We need a plug-in fan module for the back of our 1U network switches. Data centre technicians change these with the switch running, one-handed and without tools, so squeezing and pulling should each take 20 N at most, and a clumsy 30 N squeeze mustn't break anything. Put in upside down, it must not latch. They should see from the front which way the air flows (ours goes in at the connector and out at the handle), and there's a green status light at upper left. Figure on 100,000 a year.

Each module has to carry off 120 W with the air warming by 15 °C, against 350 Pa, day and night for five years. It gets 12 V and may draw 35 W. If one motor dies, some air must still move. The switch sets the speed, reads it back, and reads a serial number. Keep it under 150 mm long and 140 g, plastics to UL 94 V-0. Air holes in the radio screen can be 6 mm across at most, and the screen must be earthed to all four bay walls.

The bay is fixed. Guides are 40.6 mm square, the mouth 44.4 wide and 42 high. Each side wall has a 6 mm wide catch window, front edge 86.5 ahead of the end wall. That wall is open only at the power header, centred 14.2 below the axis: two rows of four pointed blades, 1.0 wide, 0.8 thick, 7 long, 5 apart, rows 2.5 apart. It floats by 1 mm; its shroud is 24.5 by 6 with three slots below, and a seated plug reaches 5.3 past the wall. Our test duct takes the standard 40 mm fan pattern, holes 32 apart. We have machining, moulding, sheet metal, casting and assembly in house, and regular suppliers for motors, electronics, springs, turned parts, extrusions, cable sets and finishing.

## Design

**How much air, and against what**

Carrying off 120 W at a rise of 15 °C takes 120 / (1.2 × 1005 × 15) = 0.0066 m³/s, or 0.40 m³/min. The hard part is doing that against 350 Pa through a 40 mm duct.

One rotor at 17,000 rpm builds about 400 Pa shut off and passes at most 0.93 m³/min in free air. On a straight line between those points it has 230 Pa left at our flow. It would need nearly 20,000 rpm, and if its motor dies the module is dead. Two rotors in series, the second adding 250 Pa at 13,000 rpm, would leave about 370 Pa on the same line, and so only 20 Pa for the losses in screen, handle and connector. I take two, turning opposite ways so that the second recovers the swirl of the first, and run both 4 % faster, at 17,700 and 13,500 rpm. Rated at 430 and 270 Pa, they leave about 410 Pa. Power grows with the cube of the speed, so together they draw (17 + 13) × 1.04³ = 34 W, or 2.8 A.

A complete bought fan would also do the air work, but it would fix where the leads come out and leave only loose screw holes to locate our connector. I buy only the motors, each with its own driver, and make the frames and impellers.

**Two frames that share one spine**

The intake frame is 30 long and the exhaust frame 26. The motors stand back to back at the joint, each on three struts. The struts of both frames line up and act as fixed vanes 11 mm deep. One pair is wider and grooved for the leads. Dogs on the intake frame lie in gaps beside the other frame's corner lugs, so the frames can't turn on each other.

Frames and impellers are PBT-GF30 V0, injection moulded, because they sit beside warm motors and the blade gap must hold. The bore drafts by 0.6°, so the gap grows from 0.44 at the hub's mouth to 0.63 at the intake edge. The frames' corner pockets keep the walls even and cost four slides a mould. The blades, five and four, don't overlap seen along the axis, so the impellers need no slides. Crush ribs centre each impeller on its rotor cup, glue holds it, and ten pockets take balancing putty.

**One sheet that screens, earths and latches**

The screen has to touch four walls, and the module needs a catch on each side. Both want spring steel, so one stamping does both: 301 stainless, 0.15 thick, with a honeycomb, ten earthing fingers and two latch leaves.

The alternative is a moulded catch. A PC-ABS leaf 1 mm thick that moves its barb 1.1 over 10.5 mm strains by 1.5 × 1.1 / 10.5² = 1.5 % at each swap. That is a lot for a spring that must still bring the levers back after years in warm air. Coil springs could do that job, but add pieces.

Cells are 4.5 across flats with 0.5 webs, so the honeycomb is (4.5 / 5)² = 81 % open. Top and bottom fingers give 1.2 in the 42 mm mouth. Over 9.1 mm of free length that is 1.5 × 190,000 × 0.15 × 1.2 / 9.1² = 620 MPa, against a yield near 930. The side fingers give 0.4.

A progressive die makes the sheet at this volume. Inside bend radii are 0.6, four times the thickness. The barbs are hoods folded from two flaps, since hard strip won't take a drawn bump. Their cut faces catch 0.7 behind the windows' edges.

**Releasing it with finger and thumb**

A V-shaped handle carries a lever on each side. Each lever rocks on its very tip, ahead of the grip, and its root holds the tongue of its leaf in a sleeve. A pinch of 4° moves the tongue about 37.5 × sin 4° = 2.6 mm inward and brings the barb about 0.4 inside the bay's wall. Ears then stop on the bezel's floor, so a hard squeeze goes into plastic and not into the leaf. No pin or coil spring is needed.

A pull must not load the thin leaves. The lever's post bears on a bead in the nose, and a push bears on a pad there. Bezel and levers are PC-ABS V0, each from a straight-pull mould; windows over the lever's hook and sleeve save the slides. A burgundy film in each finger recess shows the airflow direction.

A 30 N squeeze at mid-lever bends it by about 270 N·mm. The recess floor, 2.5 thick and 13.4 wide, sees some 20 MPa.

**Plugging in live**

Eight forks of 0.8 phosphor bronze grip the header's blades. A tine 0.75 wide and 8 long, spread by 0.075, presses with 3 × 110,000 × 0.028 × 0.075 / 8³ = 1.4 N. Drag is 8 × 2 × 1.4 × 0.3 = 6.7 N, and the earthing fingers add about as much.

One stamping serves all eight places, pressed in to three depths: earth makes first, 12 V 1 mm later, signals 1 mm after that. Each contact stops on a shoulder when pushed. When pulled, the board soldered to its tail bears on two ribs.

The board is to carry a fuse for each motor, a clamp diode, the identity memory and the LED, which aren't drawn. An LED at the front would need its own leads past both rotors. A clear pipe through the fourth row of corner holes brings the light forward instead, which leaves three corners for screws.

An upside-down module strikes the end wall with its plug, 5.3 short of home, so the barbs stay ahead of their windows.

**Holding the stack together**

Three M3 thread-forming screws clamp frames, spacer, screen and bezel, and the lower two hold the connector as well. They grip at least 6.1 mm of plastic, two diameters. The 6.5 mm spacer keeps the screen 9.5 mm from the blades, which cuts noise, and clamps the roots of the latch leaves.

Motors, screws and tape are bought.

**Order of assembly**

1. Glue motors into frames and impellers onto rotors; balance each stage.
2. Snap the levers into the nose and stick on the films.
3. Push the screen onto the bezel, tongues into the levers, then add spacer, exhaust frame and intake frame.
4. Press the contacts into the holder and solder the board on.
5. Solder the leads with the holder held aside, set it on its pegs, tape the leads and drive the screws.
6. Thread the light pipe in from the rear.

**Check against the brief**

- 120 W at 15 °C against 350 Pa: to be tested. The 410 Pa is a straight-line estimate, and losses in screen and handle come off it, and so do those at the connector's board, which stands across about a third of the inlet, so it may fall short. Whether the 60 Pa left for them is enough, the test must show. If not, screen, handle or connector board must be opened up, for the power leaves no room for more speed.
- 12 V: met. 35 W: not shown. The 34 W is scaled from an estimate, with only 1 W to spare for the motors' spread and the board. The motor supplier must guarantee a maximum, to be measured together with what the board draws.
- Five years non-stop: to be tested.
- Air with one motor dead: to be tested. A shorted driver would blow a shared fuse and stop both, so each motor needs its own on the board.
- Length: met, 135 mm, or 138 mm with the longer nose. Mass: met by estimate, about 120 g.
- Bay: met in the guides, where the body is 40 wide and 40.15 high over the tape. Missed at the mouth when hard over: the levers span 44 in 44.4, which leaves 0.2 a side against 0.3 of play.
- Test duct: met by the bare fan, with holes 32 apart. In the whole module, screws and light pipe fill them.
- Pull: about 13 N by sum, to be tested.
- Squeeze: missed at the far end of the grip. While pulling I estimate 7 N at mid-grip and 18 N at 45 mm from the bezel's base, but about 40 N on the recess's front ledge, right beside the pivot. That is the price of having no pin. Nose and levers must reach 3 mm further forward, sloping away from the finger, while the recess stays. With 5 mm instead of 2 from ledge to pivot, the ledge takes 40 × 2 / 5 × 40.5 / 37.5 = 17 N by estimate, to be measured, and the module is 138 mm long. Still to be worked out are the lever's underside, which as drawn would then meet the arm at 3.6° while the barb needs 3.7°, and the longer tip's snap over the pad.
- 30 N squeeze: met by sum in the lever, 20 MPa against a yield near 55; ears and handle to be tested.
- Swap without tools, and no latching upside down: met. Plugging in live: to be tested.
- Speed control, speed reading and serial number: provided for, to be tested.
- Light and airflow mark: met in place; the LED's colour and brightness to be tested.
- Air holes: met, 5.2 mm corner to corner. The screen touches all four walls, but the slits between the fingers and beside the latches are longer than 6 mm, and each latch leaves 16 mm between touching fingers. Radio leakage is to be tested.
- V-0: called for in the grades, for the clear pipe and the film as for the main mouldings, but not yet shown. A grade holds it only down to a certain thickness, so the UL listings must cover our thinnest walls, 0.25 in the film. The tape is ordered to UL 510 and the motors' leads to VW-1, the flame tests meant for them.

The guides leave 0.3 a side, and 0.15 under the tape. Hard over, a lever can rub on the mouth, one barb catches only 0.4 and the other clears by only 0.1 when released, and a top finger rises to about 775 MPa. This stays open: ribs on the frames, not yet in the model, must take up more than 0.1 of the 0.3 a side, so that the levers run free and the barbs catch and clear by more. Then it goes first on the test list.

The longer nose and levers that I call for under squeeze are still missing from the model that follows. They hold up the moulds for bezel and levers, as the missing ribs do those for the frames.

design.py (build123d, millimetres) builds the pieces and their assembly, and ends with product, the parts list, where each made piece names the folder of its shop programs. Its other words: bodies: what moves as one, the first standing still; joins: how the copies of a body hold; joints: a tree, each at 0 in the pose drawn; stops: copies that meet at the end of a range; followers: pushed along until they touch; cables: drawn only; order: each copy with the way it comes from, and how far; show: about six seconds of the product at work; stands: false if it is held, hung or bolted down; mounted: what a wall, door or bench holds; part_of: the larger machine; limbs: a latch, tab or flap that bends as part of its piece; yearly: how many are made in a year; spec: the ratings, loads, sizes and flows of such a product; turn: leaves its place by turning; tools: tool points with their payload. Part 1 of 2:

FILE: design.py
"""Hot-swap fan module of a 1U switch. Air enters at the connector (+x) and leaves at the handle."""
from math import atan2, cos, degrees, hypot, radians, sin, tan

from build123d import *


# Fan frames (standard: fan 40)
FAN, CORNER_R, HOLE_PITCH, HOLE_D = 40, 3.5, 32, 3.5
EXHAUST_L, INTAKE_L, END_FLANGE, JOINT_FLANGE = 26, 30, 5, 4
DUCT_R, FLAT_W = 20.5, 15
DOG_TO, GAP_TO, DOG_PLAY = 13, 11, 0.2  # from the middle of a side to the lugs on its left and right
RELIEF, DETENT_AT, DETENT = (5.5, 1.3, 1), (17.2, 19.3), (0.5, 0.8)
LEAD_WINDOW = [(9, -20.5), (10.2, -20.5), (10.2, -19.1), (13.3, -19.1), (13.3, -15.6), (9, -18.4)]
DRAFT, SHUT_OFF = 0.6, 3  # degrees, on plastic and where the halves of a mould shut on each other
BORE_R, BELL_R, BELL_H = 18.85, 19.6, 2.5
CORE_D, CORE_AT = 2, (12.3, 17.7)
PEG_D, PEG_L, PEG_PLAY, PEGS = 1.7, 2, 0.2, [(-18.1, -13.2), (18.1, -13.2)]  # they set the holder on the intake frame
SEAT_H, SEAT_WALL, SEAT_FILLET, STRUT_W = 5.5, 1.4, 0.7, 1.6
GROOVE_W, LEAD_ANGLE, LEAD_HOLE_D, LEAD_HOLE_R = 2.8, 28, 3.2, 7.8

# Motors and impellers; heights count from the joint of the frames
TUBE_D, SHAFT_D, CUP_D, DRIVER_D, DRIVER_Z = 8, 3, 20, 21, 6
HUB_R, HUB_Z, HUB_WALL, HUB_BACK, TIP_R = 11.6, 8.5, 1.5, 1.5, 18.5
HUB_DRAFT, ROOT_R, BOND, RIB_R, TIGHT = 1.5, 10.7, 0.08, 0.5, 0.08
BLADE_W = [3.5, 5, 6.5, 7.5, 8, 7.5, 4.5]  # degrees, from the thin tail to the nose
POCKET_R, POCKET_DEPTH, POCKET_RIB, POCKETS = (6.5, 9.5), 0.6, 1, 10  # for putty, to balance each rotor to G6.3
INTAKE_BLADES = dict(count=5, sweep=56, trailing=HUB_Z, leading=INTAKE_L - 3)
EXHAUST_BLADES = dict(count=4, sweep=70, trailing=EXHAUST_L - 3, leading=HUB_Z)

# Spacer
SPACER_L = 6.5
FLAT_CORE = (18, 1.8)

# Shield collar; here and on the handle x counts forward from the base of the bezel
# The bay is the maker's own. Guides 40.6 square hold the fan; its end wall, 17 behind the fan, is open only at the plug, so an upturned module can't latch
# Its mouth, 44.4 wide and 42 high (1U less two sheets of 0.8), presses the fingers and clears the leaves, whose barbs catch 0.7 in its windows
SHEET, BEND_R, FLARE, SIDE_FLARE, TIP_ANGLE = 0.15, 0.6, 15, 18, 25
FINGER_L, TIP_L, FINGER_R, FINGER_EDGE, LEAF_W, SLIT = 8.5, 2, 1.5, 19, 14, 1
JOGGLE_ANGLE, TONGUE_Y, TONGUE_W, TONGUE_SLOT = 72, 20.5, 8.6, (1.2, 5)
BARB_ROOT, BARB_L, BARB_RIDGE, BARB_R, BARB_GAP = (3.2, 0.5), 4.2, 3.9, 0.3, 0.3  # hard strip can't be drawn, so the hood is folded from two flaps
BARB_SKEW, BARB_FOLD = 32, 32
CELL_PITCH, CELL_WEB, GRILLE = 5, 0.5, (31.2, 37)
LEG_Y, LEG_ROOM = 16.5, 0.3  # a latch leaf springs from here, within the floor, where bezel and spacer clamp it

# Bezel and V handle
BEZEL, BEZEL_L, BEZEL_WALL, BROW_R, BOSS_D, BOSS_L = 38.6, 15, 1.4, 9, 6, 11.5
CHANNEL_H, ARM_H, NOSE_H, NOSE_X, CROTCH_R = 16.2, 10.8, 9.8, 50, 2
ARM_Y, ARM_T, ARM_ANGLE, KNEE_X, NOSE_ANGLE = 18, 2.4, 17, 36, 9
SLOT_H, SLOT_Y, SLOT_X = 5.4, 6.7, 34
LIP_X, LIP_Y, LIP_Z, RELIEF_Z = 10.2, 18.1, 7.1, 8.3
BEAD_X, BEAD_R, NOSE_WALL = 43.4, 0.75, 1.4  # a pull on a lever bears on this bead
PAD_X, PAD_Y = 47.2, 6.1  # a push bears on the front of this pad
PILOT_D, PILOT_L = 2.6, 9.5

# Levers
LEVER_H, LEVER_ROOT, LEVER_TIP, LEVER_Y, LEVER_T = 13.4, 10.5, 49.5, 22, 4.2
LEVER_OUT = [(LEVER_ROOT, LEVER_Y), (16, LEVER_Y), (39.5, 10.8), (LEVER_TIP, 9.2)]
LEVER_BENDS = (10, 25)
WINDOW_X, WINDOW_H = (13.5, 17), 9
RECESS_X, RECESS_H, RECESS_DEPTH, OPENING = (22, 47.5), 8.8, 1.3, (1.8, 8.2)
INSERT_X, INSERT_H, INSERT_T = (22.8, 46.8), 7.6, 0.25
POST_T, HOOK_T, HOOK_PLAY, EAR_X = 1.8, 1.2, 0.2, (12, 14.4)
SLEEVE_LEAD = (1.5, 0.6)
PINCH, LEAF_SWING = 4, 13.8  # degrees; at the stop the barbs are 0.4 inside the bay's walls

# Connector holder; x counts back from the intake face, z from the axis of the fan
EAR_L, EAR_TOP, TRAY_W, TRAY_L, TRAY_WALL = 6.2, -12.3, 24.4, 11.3, 1.2
CHEEK = [(4, -2.5), (9.5, -7.5)]
PLUG_L, PLUG_Z, PLUG_H, FIN_PITCH, FIN_W, FIN_H = 22.3, -14.2, 5.8, 5, 1, 2.2
NOTCH_L, NOTCH_W, NOTCH_DEPTH, KEYWAY_Y, KEYWAY_L = 1.8, 12, 0.4, 10, 3.5
ROW_PITCH, ROOM_W, ROOM_H, ROOM_L, FUNNEL, PLUG_BACK = 2.5, 3.6, 1.4, 10.8, 0.45, 7.8
# The host's header floats by 1, in a chamfered shroud; its blades are 1.0 x 0.8, pointed, and 7 long
CONTACT_T, TAIL_W, SHANK_W, SHANK_L, FORK_W = 0.8, 1.5, 2, 1.7, 3  # the tail, and both tines together, have 1.2 mm2 for 2.8 A
TINE_W, TINE_L, FORK_GAP, FORK_LEAD, FORK_SUNK = 0.75, 8, 0.85, 1.4, 0.7
SETBACKS = [2, 2, 2, 2, 1, 0, 2, 2]  # earth makes first, then 12 V, and the signals last
BOARD_X, BOARD_T, BOARD_W, BOARD_Z = 3, 1, 21.4, (-17.1, -2.6)
TAIL_SLOT, WIRE_HOLE, WIRE_PITCH, WIRE_Z, LED_AT = (2.1, 1.2), 0.9, 2, -10.2, (8.3, -6)
EYE_X, EYE_D, SHELF, SHELF_Z = (6.3, 7.3), 2.4, (5.7, 5.1), -8.9

# Light pipe, tie screws and tape
PIPE_D, PIPE_R, PIPE_BACK, PIPE_PROUD = 3, (8.5, 7), 14.5, 1.2
FOOT_X, TOOTH, PIPE_PLAY = 5.1, 0.9, 0.2
SCREW_D, SHANK_D, HEAD_D, HEAD_H, THREAD_L, SCREW_L = 3, 2.7, 5.5, 2, 8, (70, 75)  # heads to JIS B 1111
TAPE_X, TAPE_W, TAPE_T = 7, 14.5, 0.15

FAN_L = EXHAUST_L + INTAKE_L
BASE_X = -SPACER_L - SHEET
CORNER = HOLE_PITCH / 2
CELLS = [(CELL_PITCH * (i + (j + 1) % 2 / 2), CELL_PITCH * sin(radians(60)) * j) for j in range(-4, 5) for i in range(-4, 4)]
CELLS = [(y, z) for y, z in CELLS if hypot(y, z) < 19 and abs(y) < 16]
CORES = [(i * x, j * y) for x, y in (CORE_AT, CORE_AT[::-1]) for i in (1, -1) for j in (1, -1)]
CONTACTS = [(FIN_PITCH * (i - 1.5), PLUG_Z + ROW_PITCH * j) for j in (-0.5, 0.5) for i in range(4)]
WIRES = [(WIRE_PITCH * (i - 3.5), WIRE_Z) for i in range(8)]
PIPE_DROP = hypot(CORNER - LED_AT[0], CORNER - LED_AT[1])
PIPE_LEAN = degrees(atan2(CORNER - LED_AT[0], CORNER - LED_AT[1]))
BOTTOM = (Align.CENTER, Align.CENTER, Align.MIN)


def slope(angle):
    return tan(radians(angle))


def toward(point, length, angle):
    return point[0] + length * cos(radians(angle)), point[1] + length * sin(radians(angle))


def both_sides(points):
    return [*points, *[(x, -y) for x, y in reversed(points)]]


def arm_y(x):
    """Half the width over the arms of the V."""
    return ARM_Y - min(x, KNEE_X) * slope(ARM_ANGLE) - max(x - KNEE_X, 0) * slope(NOSE_ANGLE)


PIVOT = (LEVER_TIP, arm_y(LEVER_TIP))  # a lever rocks on its tip, ahead of all that a finger can press
BEAD = (BEAD_X, arm_y(BEAD_X) - BEAD_R)
HOOK_X = (BEAD_X - BEAD_R - HOOK_PLAY, PAD_X + HOOK_PLAY)
HOOK_HEIGHT = (SLOT_H - 2 * HOOK_PLAY, arm_y(BEAD_X), SHUT_OFF)
HOOK_Y = arm_y(HOOK_X[1]) - 2 * BEAD_R - HOOK_PLAY
HOOK_TIP = (HOOK_X[1] - 0.1, HOOK_Y - 0.3)
LEVER_IN = [(LEVER_ROOT, LIP_Y), (15.5, LEVER_Y - LEVER_T), (38.5, 7.5), PIVOT]

# Middle lines of a finger and of a latch leaf, from the floor of the collar outward
ROOT = (-SHEET / 2, (FAN - SHEET) / 2)
KNEE = toward(ROOT, FINGER_L, FLARE)
JOGGLE = toward(KNEE, (KNEE[1] - TONGUE_Y + SHEET / 2) / sin(radians(JOGGLE_ANGLE)), -JOGGLE_ANGLE)
FINGER_LINE, SIDE_LINE = [[(ROOT[0], FINGER_EDGE), ROOT, toward(ROOT, FINGER_L, flare), toward(toward(ROOT, FINGER_L, flare), TIP_L, flare - TIP_ANGLE)] for flare in (FLARE, SIDE_FLARE)]
LEAF_LINE = [(ROOT[0], FINGER_EDGE), ROOT, KNEE, JOGGLE, (WINDOW_X[1] - 2 * HOOK_PLAY, JOGGLE[1])]
TONGUE_X = JOGGLE[0] + 0.55
BARB_FLAP = [(0, 0), (BARB_L, 0), toward((0, 0), BARB_RIDGE, BARB_SKEW)]
BARB_END = toward(BARB_ROOT, BARB_L + BARB_GAP, BARB_SKEW)
BARB_WINDOW = both_sides([toward(BARB_ROOT, -BARB_GAP, BARB_SKEW), BARB_END, toward(BARB_END, 1.1, BARB_SKEW - 90)])
AXIS_Z = KNEE[1] + SHEET / 2


def frame_blank(length, dogs):
    """The outside of a frame, with its joint face on z = 0: two flanges, four flats and the round duct between."""
    lean = 10 * slope(1)
    with BuildPart() as blank:
        with BuildSketch():
            RectangleRounded(FAN, FAN, CORNER_R)
        extrude(amount=length)
        with BuildPart(mode=Mode.SUBTRACT):
            with BuildSketch(Plane.XZ) as pocket:
                Polygon((DUCT_R, JOINT_FLANGE), (DUCT_R + 10, JOINT_FLANGE - lean), (DUCT_R + 10, length - END_FLANGE + lean), (DUCT_R, length - END_FLANGE), align=None)
                fillet(pocket.vertices().sort_by_distance((DUCT_R, length))[0], 0.4)
            revolve(axis=Axis.Z)
            with PolarLocations(0, 2, angular_range=180):
                Box(2 * FAN, FLAT_W, length, align=BOTTOM, mode=Mode.SUBTRACT)
        if dogs:  # the leads of both motors leave through the joint flange
            with BuildSketch():
                with Locations((FLAT_W / 2 + GROOVE_W / 2 + 0.1, -BORE_R)):
                    Trapezoid(GROOVE_W + 0.1, 6.2, 89)
            extrude(amount=SEAT_H - SEAT_WALL, mode=Mode.SUBTRACT)
        else:  # a lug is left at each corner
            with BuildSketch():
                with PolarLocations(0, 4):
                    Polygon((FLAT_W / 2, 12), (DOG_TO - 0.2, 12), (DOG_TO, 21), (FLAT_W / 2, 21), align=None)
                    Polygon((-FLAT_W / 2, 12), (-FLAT_W / 2, 21), (-GAP_TO, 21), (0.2 - GAP_TO, 12), align=None)
                Circle(DUCT_R, mode=Mode.SUBTRACT)
            extrude(amount=JOINT_FLANGE, mode=Mode.SUBTRACT)
    return blank.part


def lead_way(side):
    """The strut that carries the leads lies along x of this place."""
    return Rot(0, 0, side * LEAD_ANGLE - 90)


def frame(length, side):
    """A duct with three struts and the motor's seat; side is that of the leads."""
    blank = frame_blank(length, side > 0)
    with BuildPart() as part:
        add(blank)
        Cone(BORE_R, BORE_R + length * slope(DRAFT), length, align=BOTTOM, mode=Mode.SUBTRACT)
        with BuildPart(Plane.XY.offset(length - BELL_H), mode=Mode.SUBTRACT):  # bell mouth, in the corners only
            Cone(BORE_R, BELL_R, BELL_H, align=BOTTOM)
            Box(FAN - 1.6, FAN - 1.6, BELL_H, align=BOTTOM, mode=Mode.INTERSECT)
        with BuildPart() as spider:  # seat and struts, rounded into each other and into the duct
            with BuildSketch(Plane(lead_way(side))) as plan:
                Circle(BORE_R + 0.4)
                Circle(BORE_R + 0.02, mode=Mode.SUBTRACT)
                Circle(HUB_R)
                for turn, width in ((0, GROOVE_W + 2 * SEAT_WALL), (120, STRUT_W), (240, STRUT_W)):
                    Rectangle(BORE_R + 0.1, width, rotation=turn, align=(Align.MIN, Align.CENTER))
                fillet([v for way in plan.face().inner_wires() for v in way.vertices()], SEAT_FILLET)
            extrude(amount=SEAT_H)
            draft(spider.faces().sort_by(Axis.Z)[1:-1], Plane.XY, 1)
        add(blank, mode=Mode.INTERSECT)
        with BuildPart(mode=Mode.SUBTRACT) as hollow:  # the seat is cored round the tube's boss, and a groove takes the leads
            with BuildSketch(Plane(lead_way(side))) as plan:
                Circle(HUB_R - SEAT_WALL)
                Rectangle(BORE_R - 0.3, GROOVE_W, align=(Align.MIN, Align.CENTER))
                fillet(plan.vertices(), 1)
            extrude(amount=SEAT_H - SEAT_WALL, taper=1)
            Cone(TUBE_D / 2 + SEAT_WALL, TUBE_D / 2 + SEAT_WALL + 0.1, SEAT_H, align=BOTTOM, mode=Mode.SUBTRACT)
            fillet(hollow.faces().sort_by(Axis.Z)[-1].edges(), SEAT_FILLET)
        Cylinder(TUBE_D / 2 + BOND, SEAT_H, align=BOTTOM, mode=Mode.SUBTRACT)
        with Locations(lead_way(side) * Pos(LEAD_HOLE_R, 0)):
            Cylinder(LEAD_HOLE_D / 2, SEAT_H, align=BOTTOM, mode=Mode.SUBTRACT)
        with GridLocations(HOLE_PITCH, HOLE_PITCH, 2, 2):
            Cylinder(HOLE_D / 2, length, align=BOTTOM, mode=Mode.SUBTRACT)
        with Locations(*[(x, y, length) for x, y in CORES if (side * x, -y) != CORE_AT and (side < 0 or (-y, abs(x)) != CORE_AT)]):
            Hole(CORE_D / 2, END_FLANGE - SEAT_WALL)
        with BuildSketch(Plane.XY.offset(length)):
            Polygon(*[(side * x, y) for x, y in LEAD_WINDOW[::side]], align=None)
        extrude(amount=-END_FLANGE, taper=DRAFT, mode=Mode.SUBTRACT)
    return part.part


def make_exhaust_frame():
    with BuildPart() as part:
        add(frame(EXHAUST_L, -1))
        with PolarLocations(0, 4):  # a detent on each lug stands in the other frame's relief
            with Locations(DETENT_AT):
                Cylinder(*DETENT, align=(Align.CENTER, Align.CENTER, Align.MAX))
    return part.part


def make_intake_frame():
    with BuildPart() as part:
        add(frame(INTAKE_L, 1))
        with BuildSketch():
            with PolarLocations(0, 4):
                Polygon((0.2 - DOG_TO + DOG_PLAY / 2, 15), (-FLAT_W / 2 - DOG_PLAY, 15), (-FLAT_W / 2 - DOG_PLAY, FAN / 2), (DOG_PLAY - DOG_TO, FAN / 2), align=None)
            Circle(DUCT_R + DOG_PLAY / 2, mode=Mode.SUBTRACT)
        extrude(amount=-JOINT_FLANGE, taper=DRAFT)
        with PolarLocations(0, 4):  # a relief beside each dog
            with Locations((-DOG_TO, FAN / 2)):
                Box(*RELIEF, align=(Align.MAX, Align.MAX, Align.MIN), mode=Mode.SUBTRACT)
        with BuildSketch(Plane.XY.offset(-JOINT_FLANGE)):  # the eight leads turn rearward behind the lip of the joint flange
            Polygon((LEAD_WINDOW[0][0], LEAD_WINDOW[2][1]), *LEAD_WINDOW[3:], align=None)
        extrude(amount=JOINT_FLANGE + SEAT_H - SEAT_WALL, taper=DRAFT, mode=Mode.SUBTRACT)
        with Locations(*[(x, y, INTAKE_L) for x, y in PEGS]):
            Hole((PEG_D + PEG_PLAY) / 2, END_FLANGE - SEAT_WALL)
    return part.part


def make_stator(length):
    """Bearing tube, driver and windings of a bought outer-rotor motor."""
    with BuildPart() as part:
        for d, z0, z1 in ((TUBE_D, 1, SEAT_H), (TUBE_D + 2.5, SEAT_H, DRIVER_Z), (DRIVER_D, DRIVER_Z, HUB_Z - 1), (CUP_D - 4.6, HUB_Z - 1, length - 5)):
            with Locations((0, 0, z0)):
                Cylinder(d / 2, z1 - z0, align=BOTTOM)
        Cylinder(SHAFT_D / 2 + 0.02, length, align=BOTTOM, mode=Mode.SUBTRACT)
    return part.part


def make_rotor(length):
    """Its drawn cup, which opens slightly toward the mouth, with magnet and shaft."""
    height = length - HUB_BACK - HUB_WALL - HUB_Z
    with BuildPart() as part:
        with Locations((0, 0, HUB_Z)):
            Cone(CUP_D / 2 + height * slope(DRAFT), CUP_D / 2, height, align=BOTTOM)
            fillet(part.edges().sort_by(Axis.Z)[-1], 0.5)
            Cylinder(CUP_D / 2 - 2, height - 1, align=BOTTOM, mode=Mode.SUBTRACT)
        with Locations((0, 0, 2)):
            Cylinder(SHAFT_D / 2, HUB_Z + height - 2, align=BOTTOM)
    return part.part


def blade_rows(count, sweep, trailing, leading):
    """Height, angle and width of a cambered blade's sections, from the bottom up."""
    along = [k / (len(BLADE_W) - 1) for k in range(len(BLADE_W))]
    return sorted((trailing + u * (leading - trailing), 5 + sweep * (0.7 * u + 0.3 * u * u), w) for u, w in zip(along, BLADE_W))


def under_blade(rows):
    """All that lies below one blade, seen along the axis."""
    top, end, width = rows[-1]
    hand = 1 if end > rows[0][1] else -1
    end += hand * width / 2
    with BuildPart() as room:
        for z, angle, _ in rows:
            edge = toward((0, 0), 0.1 + (top - z) * slope(SHUT_OFF), end + 90 * hand)
            with BuildSketch(Plane.XY.offset(z)):
                Polygon(*[toward((0, 0), ROOT_R - 0.2, angle), toward((0, 0), 26, angle), toward(edge, 26, end), toward(edge, ROOT_R - 0.2, end)][::hand], align=None)
        loft()
    return room.part


def impeller(length, blades):
    rows, height = blade_rows(**blades), length - HUB_BACK - HUB_Z
    rise, depth = height * slope(HUB_DRAFT), height - HUB_WALL
    flare = depth * slope(DRAFT)
    with BuildPart() as blade:
        for z, angle, width in rows:
            with BuildSketch(Plane.XY.offset(z)):
                Polygon(*[toward((0, 0), r, angle + s * width / 2) for r, s in ((ROOT_R, -1), (TIP_R + 1, -1), (TIP_R + 1, 1), (ROOT_R, 1))], align=None)
                Circle(TIP_R, mode=Mode.INTERSECT)
        loft()
        with BuildPart():  # below a blade the hub is drafted the other way
            add(under_blade(rows))
            with Locations((0, 0, HUB_Z)):
                Cone(HUB_R + 0.15, HUB_R + 0.15 + rise, height, align=BOTTOM, mode=Mode.INTERSECT)
    with BuildPart() as part:
        with Locations((0, 0, HUB_Z)):
            Cone(HUB_R, HUB_R - rise, height, align=BOTTOM)
        fillet(part.edges().sort_by(Axis.Z)[-1], 1.2)
        with PolarLocations(0, blades["count"]):
            add(blade.part)
        with Locations((0, 0, HUB_Z)):  # room for the cup and its adhesive, and crush ribs that centre the cup
            Cone(CUP_D / 2 + BOND + flare, CUP_D / 2 + BOND, depth, align=BOTTOM, mode=Mode.SUBTRACT)
            with PolarLocations((CUP_D - TIGHT) / 2 + RIB_R, blades["count"]):
                Cone(RIB_R - flare, RIB_R, depth, align=BOTTOM)
        with BuildSketch(Plane.XY.offset(HUB_Z + height)):
            Circle(POCKET_R[1])
            Circle(POCKET_R[0], mode=Mode.SUBTRACT)
            with PolarLocations(POCKET_R[0], POCKETS):
                Rectangle(POCKET_R[1], POCKET_RIB, mode=Mode.SUBTRACT)
        extrude(amount=-POCKET_DEPTH, mode=Mode.SUBTRACT)
    return part.part


def make_intake_impeller():
    return impeller(INTAKE_L, INTAKE_BLADES)


def make_exhaust_impeller():
    return impeller(EXHAUST_L, EXHAUST_BLADES)


def make_spacer():
    with BuildPart() as part:
        with BuildSketch(mode=Mode.PRIVATE) as openings:
            Circle(BORE_R)  # two cored flats behind the handle's arms clamp the roots of the latch leaves
            Rectangle(GRILLE[0], FAN, mode=Mode.INTERSECT)
            with GridLocations(2 * CORE_AT[1], 0, 2, 1):
                SlotOverall(*FLAT_CORE, rotation=90)
        with BuildSketch():
            RectangleRounded(FAN, FAN, CORNER_R)
            add(openings.sketch, mode=Mode.SUBTRACT)
        extrude(amount=SPACER_L / 2, both=True, taper=1)
        with GridLocations(HOLE_PITCH, HOLE_PITCH, 2, 2):
            Cylinder(HOLE_D / 2, SPACER_L, mode=Mode.SUBTRACT)
        with Locations(*CORES):  # the corners are cored out
            Cylinder(CORE_D / 2, SPACER_L, mode=Mode.SUBTRACT)
    return part.part


def strip(line, z0, z1):
    """A bent strip of the collar's sheet, round its middle line."""
    with BuildPart() as part:
        with BuildLine() as path:
            FilletPolyline(*line, radius=BEND_R + SHEET / 2)
        with BuildSketch(Plane.XZ.offset(-line[0][1])):
            with Locations((line[0][0], (z0 + z1) / 2)):
                Rectangle(SHEET, z1 - z0)
        sweep(path=path.line)
    return part.part

def finger(line, z0, z1):
    with BuildPart() as part:
        add(strip(line, z0, z1))
        fillet(part.faces().sort_by(Axis.X)[-1].edges().sort_by(SortBy.LENGTH)[:2], FINGER_R)
    return part.part

def flap():
    """Half of the barb's hood, on a leaf that lies in the xy plane."""
    fold = Axis((0, 0, BEND_R + SHEET / 2), (1, 0, 0))
    with BuildPart() as part:
        with BuildSketch():
            Polygon(*BARB_FLAP, align=None)
        extrude(amount=SHEET / 2, both=True)
        fillet(part.edges().sort_by(Axis.Y)[-1], BARB_R)
        add(part.part.rotate(fold, BARB_FOLD), mode=Mode.REPLACE)
        with BuildSketch(Plane.XZ):
            Rectangle(BARB_L, SHEET, align=(Align.MIN, Align.CENTER))
        revolve(axis=fold, revolution_arc=BARB_FOLD)
    return Pos(BARB_ROOT[0], -BARB_ROOT[1]) * Rot(0, 0, -BARB_SKEW) * part.part


def leaf():
    face = Pos(*ROOT) * Rot(0, 0, FLARE) * Rot(-90, 0, 0)
    half = face * flap()
    with BuildPart() as part:
        add(strip(LEAF_LINE, -LEAF_W / 2, LEAF_W / 2))
        with BuildSketch(Plane.XZ):
            with Locations((TONGUE_X, 0)):
                Rectangle(10, 2 * LEAF_W, align=(Align.MIN, Align.CENTER))
                Rectangle(10, TONGUE_W, align=(Align.MIN, Align.CENTER), mode=Mode.SUBTRACT)
            with Locations((WINDOW_X[1] - 1.5, 0)):
                SlotOverall(*TONGUE_SLOT[::-1], rotation=90)
        extrude(amount=-FAN, mode=Mode.SUBTRACT)
        with BuildSketch(Plane(face)):
            Polygon(*BARB_WINDOW[::-1], align=None)
        extrude(amount=SHEET, both=True, mode=Mode.SUBTRACT)
        add([half, half.mirror(Plane.XY)])
    return part.part


def make_collar():
    """Honeycomb, ten earthing fingers and two latch leaves, in one stamping."""
    edge = (LEAF_W / 2 + SLIT, FINGER_EDGE)
    with BuildPart() as part:
        with BuildSketch(Plane.YZ) as floor:
            Rectangle(FAN - 2 * (BEND_R + SHEET), FAN - 2 * (BEND_R + SHEET))
            chamfer(floor.vertices(), FAN / 2 - BEND_R - SHEET - FINGER_EDGE)
            with BuildSketch(mode=Mode.SUBTRACT):
                with Locations(*CELLS):
                    RegularPolygon((CELL_PITCH - CELL_WEB) / 2, 6, major_radius=False, rotation=30)
                Rectangle(*GRILLE, mode=Mode.INTERSECT)
            with GridLocations(FAN, LEAF_W + SLIT, 2, 2):  # the slits beside the latch leaves run on into the floor
                SlotOverall(FAN - 2 * LEG_Y, SLIT, mode=Mode.SUBTRACT)
            with GridLocations(HOLE_PITCH, HOLE_PITCH, 2, 2):
                Circle(HOLE_D / 2, mode=Mode.SUBTRACT)
        extrude(amount=-SHEET)
        for turn in (0, 90, 180, 270):
            line = FINGER_LINE if turn % 180 else SIDE_LINE
            with Locations(Rot(turn, 0, 0)):
                add([finger(line, *edge), finger(line, -edge[1], -edge[0]), finger(line, -LEAF_W / 2, LEAF_W / 2) if turn % 180 else leaf()])
    return part.part


def v_outside():
    with BuildSketch() as plan:
        Polygon(*both_sides([(x, -arm_y(x)) for x in (0, KNEE_X, NOSE_X)]), align=None)
        fillet(plan.vertices().filter_by_position(Axis.X, KNEE_X, KNEE_X), 25)
    return plan.sketch


def v_inside():
    with BuildSketch() as plan:
        Polygon((0, ARM_Y - ARM_T), (0, ARM_T - ARM_Y), ((ARM_Y - ARM_T) / slope(ARM_ANGLE), 0), align=None)
        fillet(plan.vertices().sort_by(Axis.X)[-1], CROTCH_R)
    return plan.sketch


def v_slot():
    """The slots in the arms and the pocket in the nose, whose side walls end in beads."""
    end = NOSE_X - NOSE_WALL
    with BuildPart() as slot:
        with BuildSketch():
            Polygon(*both_sides([(0, -SLOT_Y - 0.4), (SLOT_X, -SLOT_Y), (SLOT_X, -10), (BEAD_X, -10), (BEAD_X, BEAD_R - BEAD[1]), (end, 2 * BEAD_R - arm_y(end))]), align=None)
            with Locations(*both_sides([BEAD])):
                Circle(BEAD_R, mode=Mode.SUBTRACT)
        extrude(amount=SLOT_H, both=True)
        with BuildSketch(Plane.XZ):
            Polygon(*both_sides([(0, -SLOT_H / 2 - PAD_X * slope(DRAFT)), (NOSE_X, -SLOT_H / 2 + (NOSE_X - PAD_X) * slope(DRAFT))]), align=None)
        extrude(amount=FAN, both=True, mode=Mode.INTERSECT)
    return slot.part


def reliefs():
    """In each side wall from the base to the lips, and over the root of each latch leaf."""
    with BuildPart() as room:
        with BuildSketch(Plane.YZ.offset(LIP_X)):
            with GridLocations(2 * LIP_Y + 3, 0, 2, 1):
                Rectangle(3, 2 * RELIEF_Z)
        extrude(amount=-LIP_X, taper=-SHUT_OFF)
        with BuildSketch(Plane.YZ):
            with GridLocations(2 * LEG_Y + 3, 0, 2, 1):
                Rectangle(3, CHANNEL_H)
        extrude(amount=LEG_ROOM)
    return room.part


def make_bezel():
    wall_z = CHANNEL_H / 2 + BEZEL_WALL
    with BuildPart() as handle:
        extrude(v_outside(), amount=ARM_H, both=True)
        with BuildSketch(Plane.XZ) as side:
            Polygon(*both_sides([(0, -wall_z), (BEZEL_L, 0.2 - wall_z), (BEZEL_L, -ARM_H / 2), (NOSE_X, -NOSE_H / 2)]), align=None)
            fillet(side.vertices().filter_by_position(Axis.X, BEZEL_L, BEZEL_L), 1.5)
        extrude(amount=FAN, both=True, mode=Mode.INTERSECT)
        extrude(v_inside(), amount=ARM_H, both=True, mode=Mode.SUBTRACT)
        fillet(handle.edges().filter_by(lambda e: e.center().X > 1 and not v_inside().distance_to((e.center().X, e.center().Y)) < 0.1), 0.6)
        with BuildSketch(Plane.YZ.offset(BEAD_X)):  # pads, over which the levers' tips snap
            Rectangle(2 * PAD_Y, SLOT_H - 4 * HOOK_PLAY)
        extrude(amount=PAD_X - BEAD_X, taper=DRAFT)
        add(v_slot(), mode=Mode.SUBTRACT)
    with BuildPart() as part:
        with BuildSketch(Plane.YZ):
            RectangleRounded(BEZEL, BEZEL, BEZEL / 2 - CORNER)
        extrude(amount=BEZEL_L, taper=DRAFT)
        with BuildSketch(Plane.YZ):  # air ways above and below the handle
            with Locations(*[(0, s * (BEZEL / 2 - BEZEL_WALL + wall_z) / 2) for s in (1, -1)]):
                RectangleRounded(BEZEL - 2 * BEZEL_WALL, BEZEL / 2 - BEZEL_WALL - wall_z, 1.5)
        extrude(amount=BEZEL_L, taper=-DRAFT, mode=Mode.SUBTRACT)
        with BuildSketch(Plane.YZ):
            with GridLocations(HOLE_PITCH, HOLE_PITCH, 2, 2):
                Circle(BOSS_D / 2)
        extrude(amount=BOSS_L, taper=DRAFT)
        with BuildSketch(Plane.YZ):  # ribs under the slits between the fingers
            with GridLocations(LEAF_W + SLIT, BEZEL - 0.6, 2, 2):
                Rectangle(1.2, 1.2)
        extrude(amount=BEZEL_L, taper=DRAFT)
        with BuildSketch(Plane.XZ) as brow:
            Rectangle(BEZEL_L, FAN, align=(Align.MIN, Align.CENTER))
            fillet(brow.vertices().group_by(Axis.X)[-1], BROW_R)
        extrude(amount=FAN, both=True, mode=Mode.INTERSECT)
        with BuildPart(mode=Mode.SUBTRACT):  # channels for the levers
            with BuildSketch(Plane.YZ):
                Rectangle(FAN, CHANNEL_H)
            extrude(amount=BEZEL_L, taper=-DRAFT)
            extrude(v_outside(), amount=FAN, both=True, mode=Mode.SUBTRACT)
            with BuildSketch(Plane.YZ.offset(LIP_X)):  # lips, under which the levers' ears stop
                with GridLocations(2 * LIP_Y + 3, 2 * LIP_Z + 3, 2, 2):
                    Rectangle(3, 3)
            extrude(amount=BEZEL_L, taper=DRAFT, mode=Mode.SUBTRACT)
        extrude(v_inside(), amount=wall_z + 1, both=True, mode=Mode.SUBTRACT)
        add(handle.part)
        add(reliefs(), mode=Mode.SUBTRACT)
        with BuildSketch(Plane.YZ):
            with Locations((CORNER, CORNER), (CORNER, -CORNER), (-CORNER, -CORNER)):
                Circle(PILOT_D / 2)
        extrude(amount=PILOT_L, taper=DRAFT, mode=Mode.SUBTRACT)
        with Locations(Plane.YZ * Pos(-CORNER, CORNER)):
            Cone(HOLE_D / 2, (PIPE_D + PIPE_PLAY) / 2, PILOT_L, align=BOTTOM, mode=Mode.SUBTRACT)
            Cylinder((PIPE_D + PIPE_PLAY) / 2, BEZEL_L, align=BOTTOM, mode=Mode.SUBTRACT)
    return part.part


def above(drop):
    """All that lies outside the lever's outer face, sunk by drop."""
    with BuildSketch() as plan:
        Polygon(*[(x, y - drop) for x, y in LEVER_OUT], (LEVER_TIP, 30), (LEVER_ROOT, 30), align=None)
        for (x, _), radius in zip(LEVER_OUT[1:], LEVER_BENDS):
            fillet(plan.vertices().filter_by_position(Axis.X, x, x), radius)
    return plan.sketch


def drafted(plan, height, y, angle):
    """A plan that is so high at y; its top and bottom open outward by the angle."""
    with BuildPart() as part:
        extrude(plan, amount=height, both=True)
        with BuildSketch(Plane.YZ):
            Polygon(*both_sides([(v, -height / 2 - (v - y) * slope(angle)) for v in (0, FAN)]), align=None)
        extrude(amount=NOSE_X, mode=Mode.INTERSECT)
    return part.part


def sleeve():
    """The room for the tongue, with a lead-in at its mouth."""
    inner, mouth = LEVER_Y - LEVER_T - 3, TONGUE_Y + SLEEVE_LEAD[1]
    with BuildSketch() as plan:
        Polygon((LEVER_ROOT - (mouth - inner) * slope(SHUT_OFF), inner), (WINDOW_X[1] + 1.7, inner), (WINDOW_X[1], TONGUE_Y),
                (LEVER_ROOT + SLEEVE_LEAD[0], TONGUE_Y), (LEVER_ROOT, mouth), align=None)
    return drafted(plan.sketch, WINDOW_H, TONGUE_Y, -1)


def hook_window():
    """Over the hook; it widens into the front corners of the recess."""
    with BuildSketch() as plan:
        Polygon((HOOK_X[0], HOOK_TIP[1]), HOOK_TIP, (HOOK_X[1], PIVOT[1]), (HOOK_X[1], FAN), (HOOK_X[0], FAN), align=None)
    with BuildSketch() as corners:
        with Locations((HOOK_X[1], PIVOT[1])):
            Rectangle(OPENING[0], FAN, align=(Align.MAX, Align.MIN))
    return drafted(plan.sketch, *HOOK_HEIGHT) + drafted(corners.sketch, OPENING[1], HOOK_HEIGHT[1], 1)


def make_lever():
    with BuildPart() as part:
        with BuildSketch() as plan:
            Polygon(*LEVER_IN, (LEVER_TIP, 30), (LEVER_ROOT, 30), align=None)
            for (x, _), radius in zip(LEVER_IN[1:], (6, 25)):
                fillet(plan.vertices().filter_by_position(Axis.X, x, x), radius)
            add(above(0), mode=Mode.SUBTRACT)
        extrude(amount=LEVER_H / 2, both=True)
        fillet(part.edges().group_by(Axis.X)[-1].filter_by(Axis.Y), 2.5)
        outer = [e for f in part.faces() if f.normal_at().Y > 0.5 for e in f.edges() if e.center().X > LEVER_ROOT and (abs(e.center().Z) > 1 or e.center().X > LEVER_TIP - 0.1)]
        fillet(outer, 1.3)
        with BuildPart(mode=Mode.SUBTRACT):  # finger recess
            with BuildSketch(Plane.XZ) as recess:
                with Locations((RECESS_X[0], 0)):
                    Rectangle(RECESS_X[1] - RECESS_X[0], RECESS_H - 1, align=(Align.MIN, Align.CENTER))
                fillet(recess.vertices().group_by(Axis.X)[0], 3.2)
                fillet(recess.vertices().group_by(Axis.X)[-1], 0.4)
            extrude(amount=-LEVER_Y, taper=-2)
            extrude(above(RECESS_DEPTH), amount=LEVER_H, both=True, mode=Mode.INTERSECT)
        fillet([e for e in part.edges(Select.LAST) if above(0).distance_to((e.center().X, e.center().Y)) < 0.01], 0.6)
        with Locations((WINDOW_X[0], TONGUE_Y, 0)):
            Box(WINDOW_X[1] - WINDOW_X[0], LEVER_T, WINDOW_H, align=(Align.MIN, Align.MIN, Align.CENTER), mode=Mode.SUBTRACT)
        add(hook_window(), mode=Mode.SUBTRACT)
        with BuildSketch(mode=Mode.PRIVATE) as hook:  # a post behind the bead, and a finger under the nose's wall that springs while the tip rides over the pad
            post, end, back, low = HOOK_X[0], HOOK_TIP[0], HOOK_X[0] - POST_T, HOOK_Y - HOOK_T
            Polygon((post, 7.5), (back, 7.5), (back, low), (end, low), HOOK_TIP, (end - 0.4, HOOK_Y), (post, HOOK_Y), align=None)
            fillet(hook.vertices().sort_by_distance((post, HOOK_Y))[0], 0.5)
        add(drafted(hook.sketch, *HOOK_HEIGHT))
        with BuildSketch(Plane.XY.offset(WINDOW_H / 2), Plane.XY.offset(HOOK_PLAY - CHANNEL_H / 2)):  # ears stop on the bezel's lips and, pinched, on its floor
            with Locations((EAR_X[0], LIP_Y)):
                Rectangle(EAR_X[1] - EAR_X[0], 4, align=(Align.MIN, Align.MAX))
            add(v_outside().rotate(Axis(PIVOT, (0, 0, 1)), -PINCH), mode=Mode.SUBTRACT)
        extrude(amount=(CHANNEL_H - WINDOW_H) / 2 - HOOK_PLAY)
        add(sleeve(), mode=Mode.SUBTRACT)
    return part.part


def make_insert():
    with BuildPart() as part:
        with BuildSketch():
            add(above(RECESS_DEPTH))
            add(offset(above(RECESS_DEPTH), -INSERT_T, mode=Mode.PRIVATE), mode=Mode.SUBTRACT)
        extrude(amount=INSERT_H, both=True)
        with BuildSketch(Plane.XZ):
            with Locations((sum(INSERT_X) / 2, 0)):
                RectangleRounded(INSERT_X[1] - INSERT_X[0], INSERT_H, 3)
        extrude(amount=-LEVER_Y, mode=Mode.INTERSECT)
    return part.part


def tray_room():
    """The inside of the tray, which is open above its rear wall."""
    with BuildPart() as room:
        with BuildSketch(Plane.YZ):
            with Locations((0, TRAY_WALL - FAN / 2)):
                Rectangle(TRAY_W - 2 * TRAY_WALL, FAN / 2, align=(Align.CENTER, Align.MIN))
        extrude(amount=TRAY_L, taper=DRAFT)
        with Locations((TRAY_L, 0, PLUG_Z + PLUG_H / 2)):
            Box(TRAY_L - PLUG_BACK, FAN, FAN, align=(Align.MAX, Align.CENTER, Align.MAX), mode=Mode.SUBTRACT)
    return room.part


def make_holder():
    """Two screw ears, an open tray for the board, and the plug with its guide fins."""
    inner, top = TRAY_W / 2 - TRAY_WALL, PLUG_Z + PLUG_H / 2
    with BuildPart() as part:
        with BuildSketch(Plane.YZ):
            with Locations((0, -FAN / 2)):
                Rectangle(TRAY_W, FAN / 2 + CHEEK[0][1], align=(Align.CENTER, Align.MIN))
        extrude(amount=TRAY_L, taper=DRAFT)
        with BuildSketch(Plane.XZ):
            Polygon((CHEEK[0][0], 0), *CHEEK, (TRAY_L, top), (TRAY_L, 0), align=None)
        extrude(amount=FAN, both=True, mode=Mode.SUBTRACT)
        with BuildSketch(Plane.YZ) as ears:
            with Locations((0, -FAN / 2)):
                Rectangle(FAN, FAN / 2 + EAR_TOP, align=(Align.CENTER, Align.MIN))
            fillet(ears.vertices().group_by(Axis.Y)[0], CORNER_R)
            fillet(ears.vertices().group_by(Axis.Y)[-1], 0.8)
        extrude(amount=EAR_L, taper=DRAFT)
        add(tray_room(), mode=Mode.SUBTRACT)
        with BuildSketch(Plane.YZ.offset(TRAY_L)):
            with Locations((0, PLUG_Z)):
                Rectangle(TRAY_W - 2 * TRAY_L * slope(DRAFT), PLUG_H)
        extrude(amount=PLUG_L - TRAY_L, taper=DRAFT)
        with BuildSketch(Plane.YZ.offset(TRAY_L)):
            with Locations(*[(i * FIN_PITCH, PLUG_Z - PLUG_H / 2) for i in (-1, 0, 1)]):
                Rectangle(FIN_W + 0.2, 2 * FIN_H)
        extrude(amount=PLUG_L - TRAY_L, taper=DRAFT)
        for place, setback in zip(CONTACTS, SETBACKS):  # each room has a funnel
            for grow, depth, taper in ((0, ROOM_L + setback, DRAFT), (2 * FUNNEL, FORK_SUNK, 35)):
                with BuildSketch(Plane.YZ.offset(PLUG_L)):
                    with Locations(place):
                        Rectangle(ROOM_W + grow, ROOM_H + grow)
                extrude(amount=-depth, taper=taper, mode=Mode.SUBTRACT)
        with Locations(*[(PLUG_L, y, z) for y, z in CONTACTS]):
            Box(2 * (PLUG_L - PLUG_BACK), SHANK_W - TIGHT, CONTACT_T, mode=Mode.SUBTRACT)
        with BuildSketch(Plane.YZ.offset(BOARD_X + BOARD_T)):  # the board bears on two ribs, and so keeps the contacts from pulling out
            with Locations((-FIN_PITCH, PLUG_Z), (FIN_PITCH, PLUG_Z)):
                Rectangle(FIN_W, ROW_PITCH + ROOM_H)
        extrude(amount=PLUG_BACK - BOARD_X - BOARD_T, taper=-DRAFT)
        with BuildSketch(Plane.YZ.offset(EYE_X[0])):  # an oval eye, which lets the tooth of the light pipe through
            with Locations((inner + 0.5, SHELF_Z)):
                Rectangle(*SHELF, align=(Align.MAX, Align.MIN))
            with Locations(toward(LED_AT, -TOOTH / 2, 90 - PIPE_LEAN)):
                SlotCenterToCenter(TOOTH, EYE_D, rotation=90 - PIPE_LEAN, mode=Mode.SUBTRACT)
        extrude(amount=EYE_X[1] - EYE_X[0])
        with BuildSketch(Plane.YZ):  # way in for the leads
            Polygon((inner - 2, LEAD_WINDOW[3][1]), *LEAD_WINDOW[3:5], (inner - 2, LEAD_WINDOW[4][1]), align=None)
        extrude(amount=EAR_L - 1, taper=DRAFT, mode=Mode.SUBTRACT)
        with BuildSketch(Plane.YZ):
            with Locations(*PEGS):
                Circle(PEG_D / 2)
        extrude(amount=-PEG_L, taper=DRAFT)
        chamfer(part.edges().group_by(Axis.X)[0], 0.3)
        with Locations((0, -1, -FAN / 2)):
            Box(2 * NOTCH_L, NOTCH_W, 2 * NOTCH_DEPTH, mode=Mode.SUBTRACT)
        with Locations(*[(PLUG_L, y, PLUG_Z - PLUG_H / 2) for y in (-KEYWAY_Y, KEYWAY_Y)]):
            Box(2 * KEYWAY_L, FIN_W, 2 * NOTCH_DEPTH, mode=Mode.SUBTRACT)
        with Locations(Plane.YZ * Pos(CORNER, -CORNER), Plane.YZ * Pos(-CORNER, -CORNER)):
            Cylinder(HOLE_D / 2, EAR_L, align=BOTTOM, mode=Mode.SUBTRACT)
    return part.part


def contact_outline():
    """Pointed tail, ramped shank, shoulder and fork; x counts as on the holder, for the earth contact."""
    end, seat, tip = BOARD_X - 0.8, PLUG_L - ROOM_L, PLUG_L - FORK_SUNK
    touch, inside = tip - FORK_LEAD, FORK_W / 2 - TINE_W
    half = [(end, TAIL_W / 4), (end + 0.5, TAIL_W / 2), (seat - SHANK_L - 1, TAIL_W / 2), (seat - SHANK_L, SHANK_W / 2), (seat, SHANK_W / 2), (seat, FORK_W / 2), (tip, FORK_W / 2),
            (tip, FORK_W / 2 - 0.2), (touch + 0.2, FORK_GAP / 2), (touch - 0.2, FORK_GAP / 2), (touch - 1, inside), (touch - TINE_L, inside)]
    return both_sides(half)[::-1]


def make_contact():
    with BuildPart() as part:
        with BuildSketch():
            Polygon(*contact_outline(), align=None)
        extrude(amount=CONTACT_T)
    return part.part


def board_outline():
    low, high = BOARD_Z
    return [(-BOARD_W / 2, low), (BOARD_W / 2, low), (BOARD_W / 2, high), (-BOARD_W / 2, high)]


def make_board():
    with BuildPart() as part:
        with BuildSketch():
            Polygon(*board_outline(), align=None)
            with Locations(*CONTACTS):
                SlotOverall(*TAIL_SLOT, mode=Mode.SUBTRACT)
            with Locations(*WIRES):
                Circle(WIRE_HOLE / 2, mode=Mode.SUBTRACT)
        extrude(amount=BOARD_T)
    return part.part


def make_light_pipe():
    """From the lens in the bezel through the fan's corner, and round to the LED; x counts as on the holder."""
    lens, foot, catch = BASE_X - BOSS_L - PIPE_PROUD - FAN_L, (EYE_D - PIPE_PLAY) / 2, EYE_X[0] - PIPE_PLAY
    with BuildPart() as part:
        with BuildLine() as path:
            FilletPolyline((lens, 0), (PIPE_BACK, 0), (PIPE_BACK, -PIPE_DROP), (EYE_X[1], -PIPE_DROP), radius=PIPE_R)
        with BuildSketch(Plane.YZ.offset(lens)):
            Circle(PIPE_D / 2)
        sweep(path=path.line)
        fillet(part.faces().sort_by(Axis.X)[0].edges(), 0.5)
        with Locations(Plane.YZ.offset(FOOT_X) * Pos(-PIPE_DROP, 0)):
            Cylinder(foot, EYE_X[1] - FOOT_X, align=BOTTOM)
        with BuildSketch(Pos(0, foot - PIPE_DROP)):  # the loop springs this tooth under the eye
            Polygon((FOOT_X, -foot), (catch, -foot), (catch, TOOTH), (catch - 0.2, TOOTH), (FOOT_X, 0), align=None)
        extrude(amount=0.5, both=True)
    return part.part


def make_screw(length):
    with BuildPart() as part:
        Cylinder(HEAD_D / 2, HEAD_H, align=BOTTOM)
        fillet(part.edges().sort_by(Axis.Z)[-1], 1.4)
        with BuildSketch(Plane.XY.offset(HEAD_H)):  # cross recess
            with PolarLocations(0, 2, angular_range=180):
                Rectangle(2.8, 0.7)
        extrude(amount=-1.3, mode=Mode.SUBTRACT)
        with Locations((0, 0, -length)):
            Cylinder(SHANK_D / 2, length, align=BOTTOM)
            Cylinder(SCREW_D / 2, THREAD_L, align=BOTTOM)
    return part.part

def make_tape():
    """Round the lower half of the intake duct and over the leads."""
    with BuildPart() as part:
        with BuildSketch() as wrapped:
            Circle(DUCT_R)
            Rectangle(FAN, FAN, mode=Mode.INTERSECT)
            Polygon((-12.2, -16.4), (-FLAT_W / 2, -FAN / 2), (13, -FAN / 2), (13.7, -18), (14.3, -14.5), align=None)
            add(offset(wrapped.sketch, TAPE_T, mode=Mode.PRIVATE) - wrapped.sketch, mode=Mode.REPLACE)
            with Locations((0, -FLAT_W / 2)):
                Rectangle(2 * FAN, FAN, align=(Align.CENTER, Align.MAX), mode=Mode.INTERSECT)
        extrude(amount=TAPE_W)
    return part.part


def rearward(x, y=0, z=0):
    """The place of a piece whose z points to the connector."""
    return Plane((x, y, AXIS_Z + z), x_dir=(0, 1, 0), z_dir=(1, 0, 0)).location


def forward(x):
    """The place of a piece whose z points to the handle."""
    return Plane((x, 0, AXIS_Z), x_dir=(0, -1, 0), z_dir=(-1, 0, 0)).location


FRONT = Location((BASE_X, 0, AXIS_Z), (0, 0, 180))
BACK = Location((FAN_L, 0, AXIS_Z))
SIDES = (FRONT, FRONT * Rot(180, 0, 0))

if __name__ == "__main__":
    lever, insert, contact, long_screw = make_lever(), make_insert(), make_contact(), make_screw(SCREW_L[1])
    assembly = Compound(children=[
        forward(EXHAUST_L) * make_exhaust_frame(),  # Exhaust frame-1
        forward(EXHAUST_L) * make_stator(EXHAUST_L),  # Exhaust stator-1
        forward(EXHAUST_L) * make_rotor(EXHAUST_L),  # Exhaust rotor-1
        forward(EXHAUST_L) * make_exhaust_impeller(),  # Exhaust impeller-1
        rearward(EXHAUST_L) * make_intake_frame(),  # Intake frame-1
        rearward(EXHAUST_L) * make_stator(INTAKE_L),  # Intake stator-1
        rearward(EXHAUST_L) * make_rotor(INTAKE_L),  # Intake rotor-1
        rearward(EXHAUST_L) * make_intake_impeller(),  # Intake impeller-1
        rearward(EXHAUST_L + TAPE_X) * make_tape(),  # Tape-1
        rearward(-SPACER_L / 2) * make_spacer(),  # Spacer-1
        FRONT * make_collar(),  # Shield collar-1
        FRONT * make_bezel(),  # Bezel-1
        *[side * lever for side in SIDES],  # Lever
        *[side * insert for side in SIDES],  # Airflow insert
        BACK * make_holder(),  # Connector holder-1
        *[BACK * Pos(-setback, y, z - CONTACT_T / 2) * contact for (y, z), setback in zip(CONTACTS, SETBACKS)],  # Contact
        rearward(FAN_L + BOARD_X) * make_board(),  # Board-1
        BACK * Pos(0, CORNER, CORNER) * Rot(90 - PIPE_LEAN, 0, 0) * make_light_pipe(),  # Light pipe-1
        rearward(FAN_L, -CORNER, CORNER) * make_screw(SCREW_L[0]),  # Upper screw-1
        *[rearward(FAN_L + EAR_L, y, -CORNER) * long_screw for y in (-CORNER, CORNER)],  # Lower screw
    ])


def at(place, *point):
    return [round(v, 2) for v in (place * Pos(*point)).position]


def lead(k):
    """From a driver through the strut, along the lower far corner, up the tray's cheek, and into the board from behind."""
    way, across, layer = (1 if k % 2 else -1), 0.5 * (-1) ** (k // 2), 0.5 * (-1) ** (k // 4)
    (colour, d), (y, z), rear = LEADS[k], BUNDLE[k], BOARD_X + BOARD_T
    column, level = PLUG_BACK - 0.6 - 0.8 * (k // 2), 0.5 * way

    def strut(x, r):
        return [EXHAUST_L + x, *toward(toward((0, AXIS_Z), r, LEAD_ANGLE - 90), across, LEAD_ANGLE)]

    out, back, lane = [0, *toward((0, 0), 1, LEAD_ANGLE - 90)], [1, 0, 0], 1.8 + 0.7 * way + layer
    points = [(strut(way * DRIVER_Z, LEAD_HOLE_R + layer), [-way, 0, 0]), (strut(way * (2 + layer), HUB_R - 1), out), (strut(lane, BORE_R - 1), out),
              ([EXHAUST_L + lane, 10, AXIS_Z - 18.4], [0, 1, 0]), ([EXHAUST_L + TAPE_X, y, AXIS_Z + z], back), (at(BACK, 0, y, z), back),
              (at(BACK, rear, 10.3 - k // 2, BOARD_Z[0] - 0.8), back), (at(BACK, column, 9.6 + level, PLUG_Z), [0, 0, 1]),
              (at(BACK, column + 0.6, WIRES[-1][0] + 1, WIRE_Z + level), [0, -1, 0]), (at(BACK, rear, *WIRES[k]), [-1, 0, 0])]
    return {"d": d, "finish": colour + " plastic", "through": [["frame", *point] for point in points]}


BUNDLE = [(12.8, -16.6), (12.7, -18.5), (12.7, -17.5), (11.7, -18.5), (10.7, -18.5), (11.8, -17.6), (11.1, -17.7), (9.8, -18.6)]
LEADS = [("orange", 0.7), ("red", 1), ("red", 1), ("black", 1), ("black", 1), ("blue", 0.7), ("blue", 0.7), ("yellow", 0.7)]  # AWG 24 for 12 V and earth, AWG 28 for PWM and tachometers
HANDS = {"left": 1, "right": 2}
STAGES = {"Intake": "17700 rpm 19 W 34 CFM 430 Pa", "Exhaust": "13500 rpm 15 W 34 CFM 270 Pa"}  # in series: 34 CFM is the flow through both
AHEAD, BEHIND = [-1, 0, 0], [1, 0, 0]


def made(name, material, finish, **more):
    return {name: {"folder": name.lower().replace(" ", "_"), "material": material, "finish": finish, **more}}


def screw(length):
    thread = {"male": True, "d": SCREW_D, "pitch": -0.5, "from": [0, 0, THREAD_L - length], "to": [0, 0, -length]}
    return {"bought": f"thread-forming pan head screw M3 x {length}", "material": "steel", "finish": "blackened steel", "grams": 3.5, "threads": [thread]}


def stage(name, way):
    return {"group": name, "steps": [{"put": [f"{name} frame-1"]}, {"put": [f"{name} stator-1", f"{name} rotor-1"], "from": way, "travel": 32},
                                     {"put": [f"{name} impeller-1"], "from": way, "travel": 25}]}


product = {
    "name": "Hot-swap switch fan module",
    "yearly": 100000,
    "part_of": "network switch",
    "stands": False,
    "mounted": ["Shield collar-1", "Connector holder-1"],
    "pieces": {
        **made("Exhaust frame", "PBT-GF30 V0", "#2b2a30 plastic"),
        **made("Intake frame", "PBT-GF30 V0", "#2b2a30 plastic"),
        **made("Exhaust impeller", "PBT-GF30 V0", "black plastic"),
        **made("Intake impeller", "PBT-GF30 V0", "black plastic"),
        **made("Spacer", "PC-ABS V0", "#3a3a44 plastic"),
        **made("Shield collar", "stainless spring steel 301", "stainless steel"),
        **made("Bezel", "PC-ABS V0", "#242126 plastic"),
        **made("Lever", "PC-ABS V0", "#8a8788 plastic"),
        **made("Airflow insert", "PC V0", "#6e2230 plastic"),
        **made("Connector holder", "PBT-GF30 V0", "#2b2a30 plastic"),
        **made("Contact", "phosphor bronze", "gold"),
        **made("Board", "FR4", "green"),
        **made("Light pipe", "PC V0", "clear"),
        **{f"{name} {half}": {"bought": f"brushless fan motor with driver 12 V {rating}, leads to VW-1", "material": "steel", "finish": "zinc steel", "grams": grams}
           for name, rating in STAGES.items() for half, grams in (("stator", 16), ("rotor", 11))},
        "Upper screw": screw(SCREW_L[0]),
        "Lower screw": screw(SCREW_L[1]),
        "Tape": {"bought": "flame-retardant acetate cloth tape to UL 510", "material": "fabric", "finish": "black fabric", "grams": 0.2},
    },
    "bodies": {"frame": ["Bezel-1"],
               **{f"{name.lower()} rotor": [f"{name} rotor-1", f"{name} impeller-1"] for name in STAGES},
               **{f"{hand} lever": [f"Lever-{n}", f"Airflow insert-{n}"] for hand, n in HANDS.items()}},
    # The press fit only locates a contact: its shoulder and the board hold it either way
    "joins": [*[[f"{name} stator-1", f"{name} frame-1", "glue"] for name in STAGES],
              *[[f"{name} impeller-1", f"{name} rotor-1", "glue"] for name in STAGES],
              *[[f"Airflow insert-{n}", f"Lever-{n}", "glue"] for n in HANDS.values()],
              *[[f"Contact-{n + 1}", other, how] for n in range(len(CONTACTS)) for other, how in (("Connector holder-1", "press"), ("Board-1", "solder"))],
              *[[f"Lever-{n}", "Bezel-1", "snap"] for n in HANDS.values()], ["Light pipe-1", "Connector holder-1", "snap"], ["Tape-1", "Intake frame-1", "glue"]],
    "joints": [{"name": "intake", "type": "hinge", "on": "frame", "moves": "intake rotor", "at": [EXHAUST_L + HUB_Z, 0, AXIS_Z], "axis": BEHIND},
               {"name": "exhaust", "type": "hinge", "on": "frame", "moves": "exhaust rotor", "at": [EXHAUST_L - HUB_Z, 0, AXIS_Z], "axis": AHEAD},
               *[{"name": f"{hand} pinch", "type": "hinge", "on": "frame", "moves": f"{hand} lever", "at": at(SIDES[n - 1], *PIVOT, 0), "axis": [0, 0, 3 - 2 * n], "range": [0, PINCH]}
                 for hand, n in HANDS.items()]],
    "limbs": [{"name": f"{hand} latch", "of": "Shield collar-1", "box": [[0.2, s * (FAN / 2 + 1.5) - 2.5, -LEAF_W / 2 - 0.3], [WINDOW_X[1] + 1, s * (FAN / 2 + 1.5) + 2.5, LEAF_W / 2 + 0.3]],
               "at": at(FRONT, 0.2, s * ROOT[1], 0), "axis": [0, 0, -s], "range": [0, LEAF_SWING]} for hand, s in zip(HANDS, (1, -1))],
    "followers": [{"joint": f"{hand} latch", "between": [f"{hand} latch", f"Lever-{n}"], "toward": -1} for hand, n in HANDS.items()],
    "stops": [{"joint": f"{hand} pinch", "at": angle, "between": [f"Lever-{n}", "Bezel-1"]} for hand, n in HANDS.items() for angle in (0, PINCH)],
    "cables": [lead(k) for k in range(len(WIRES))],
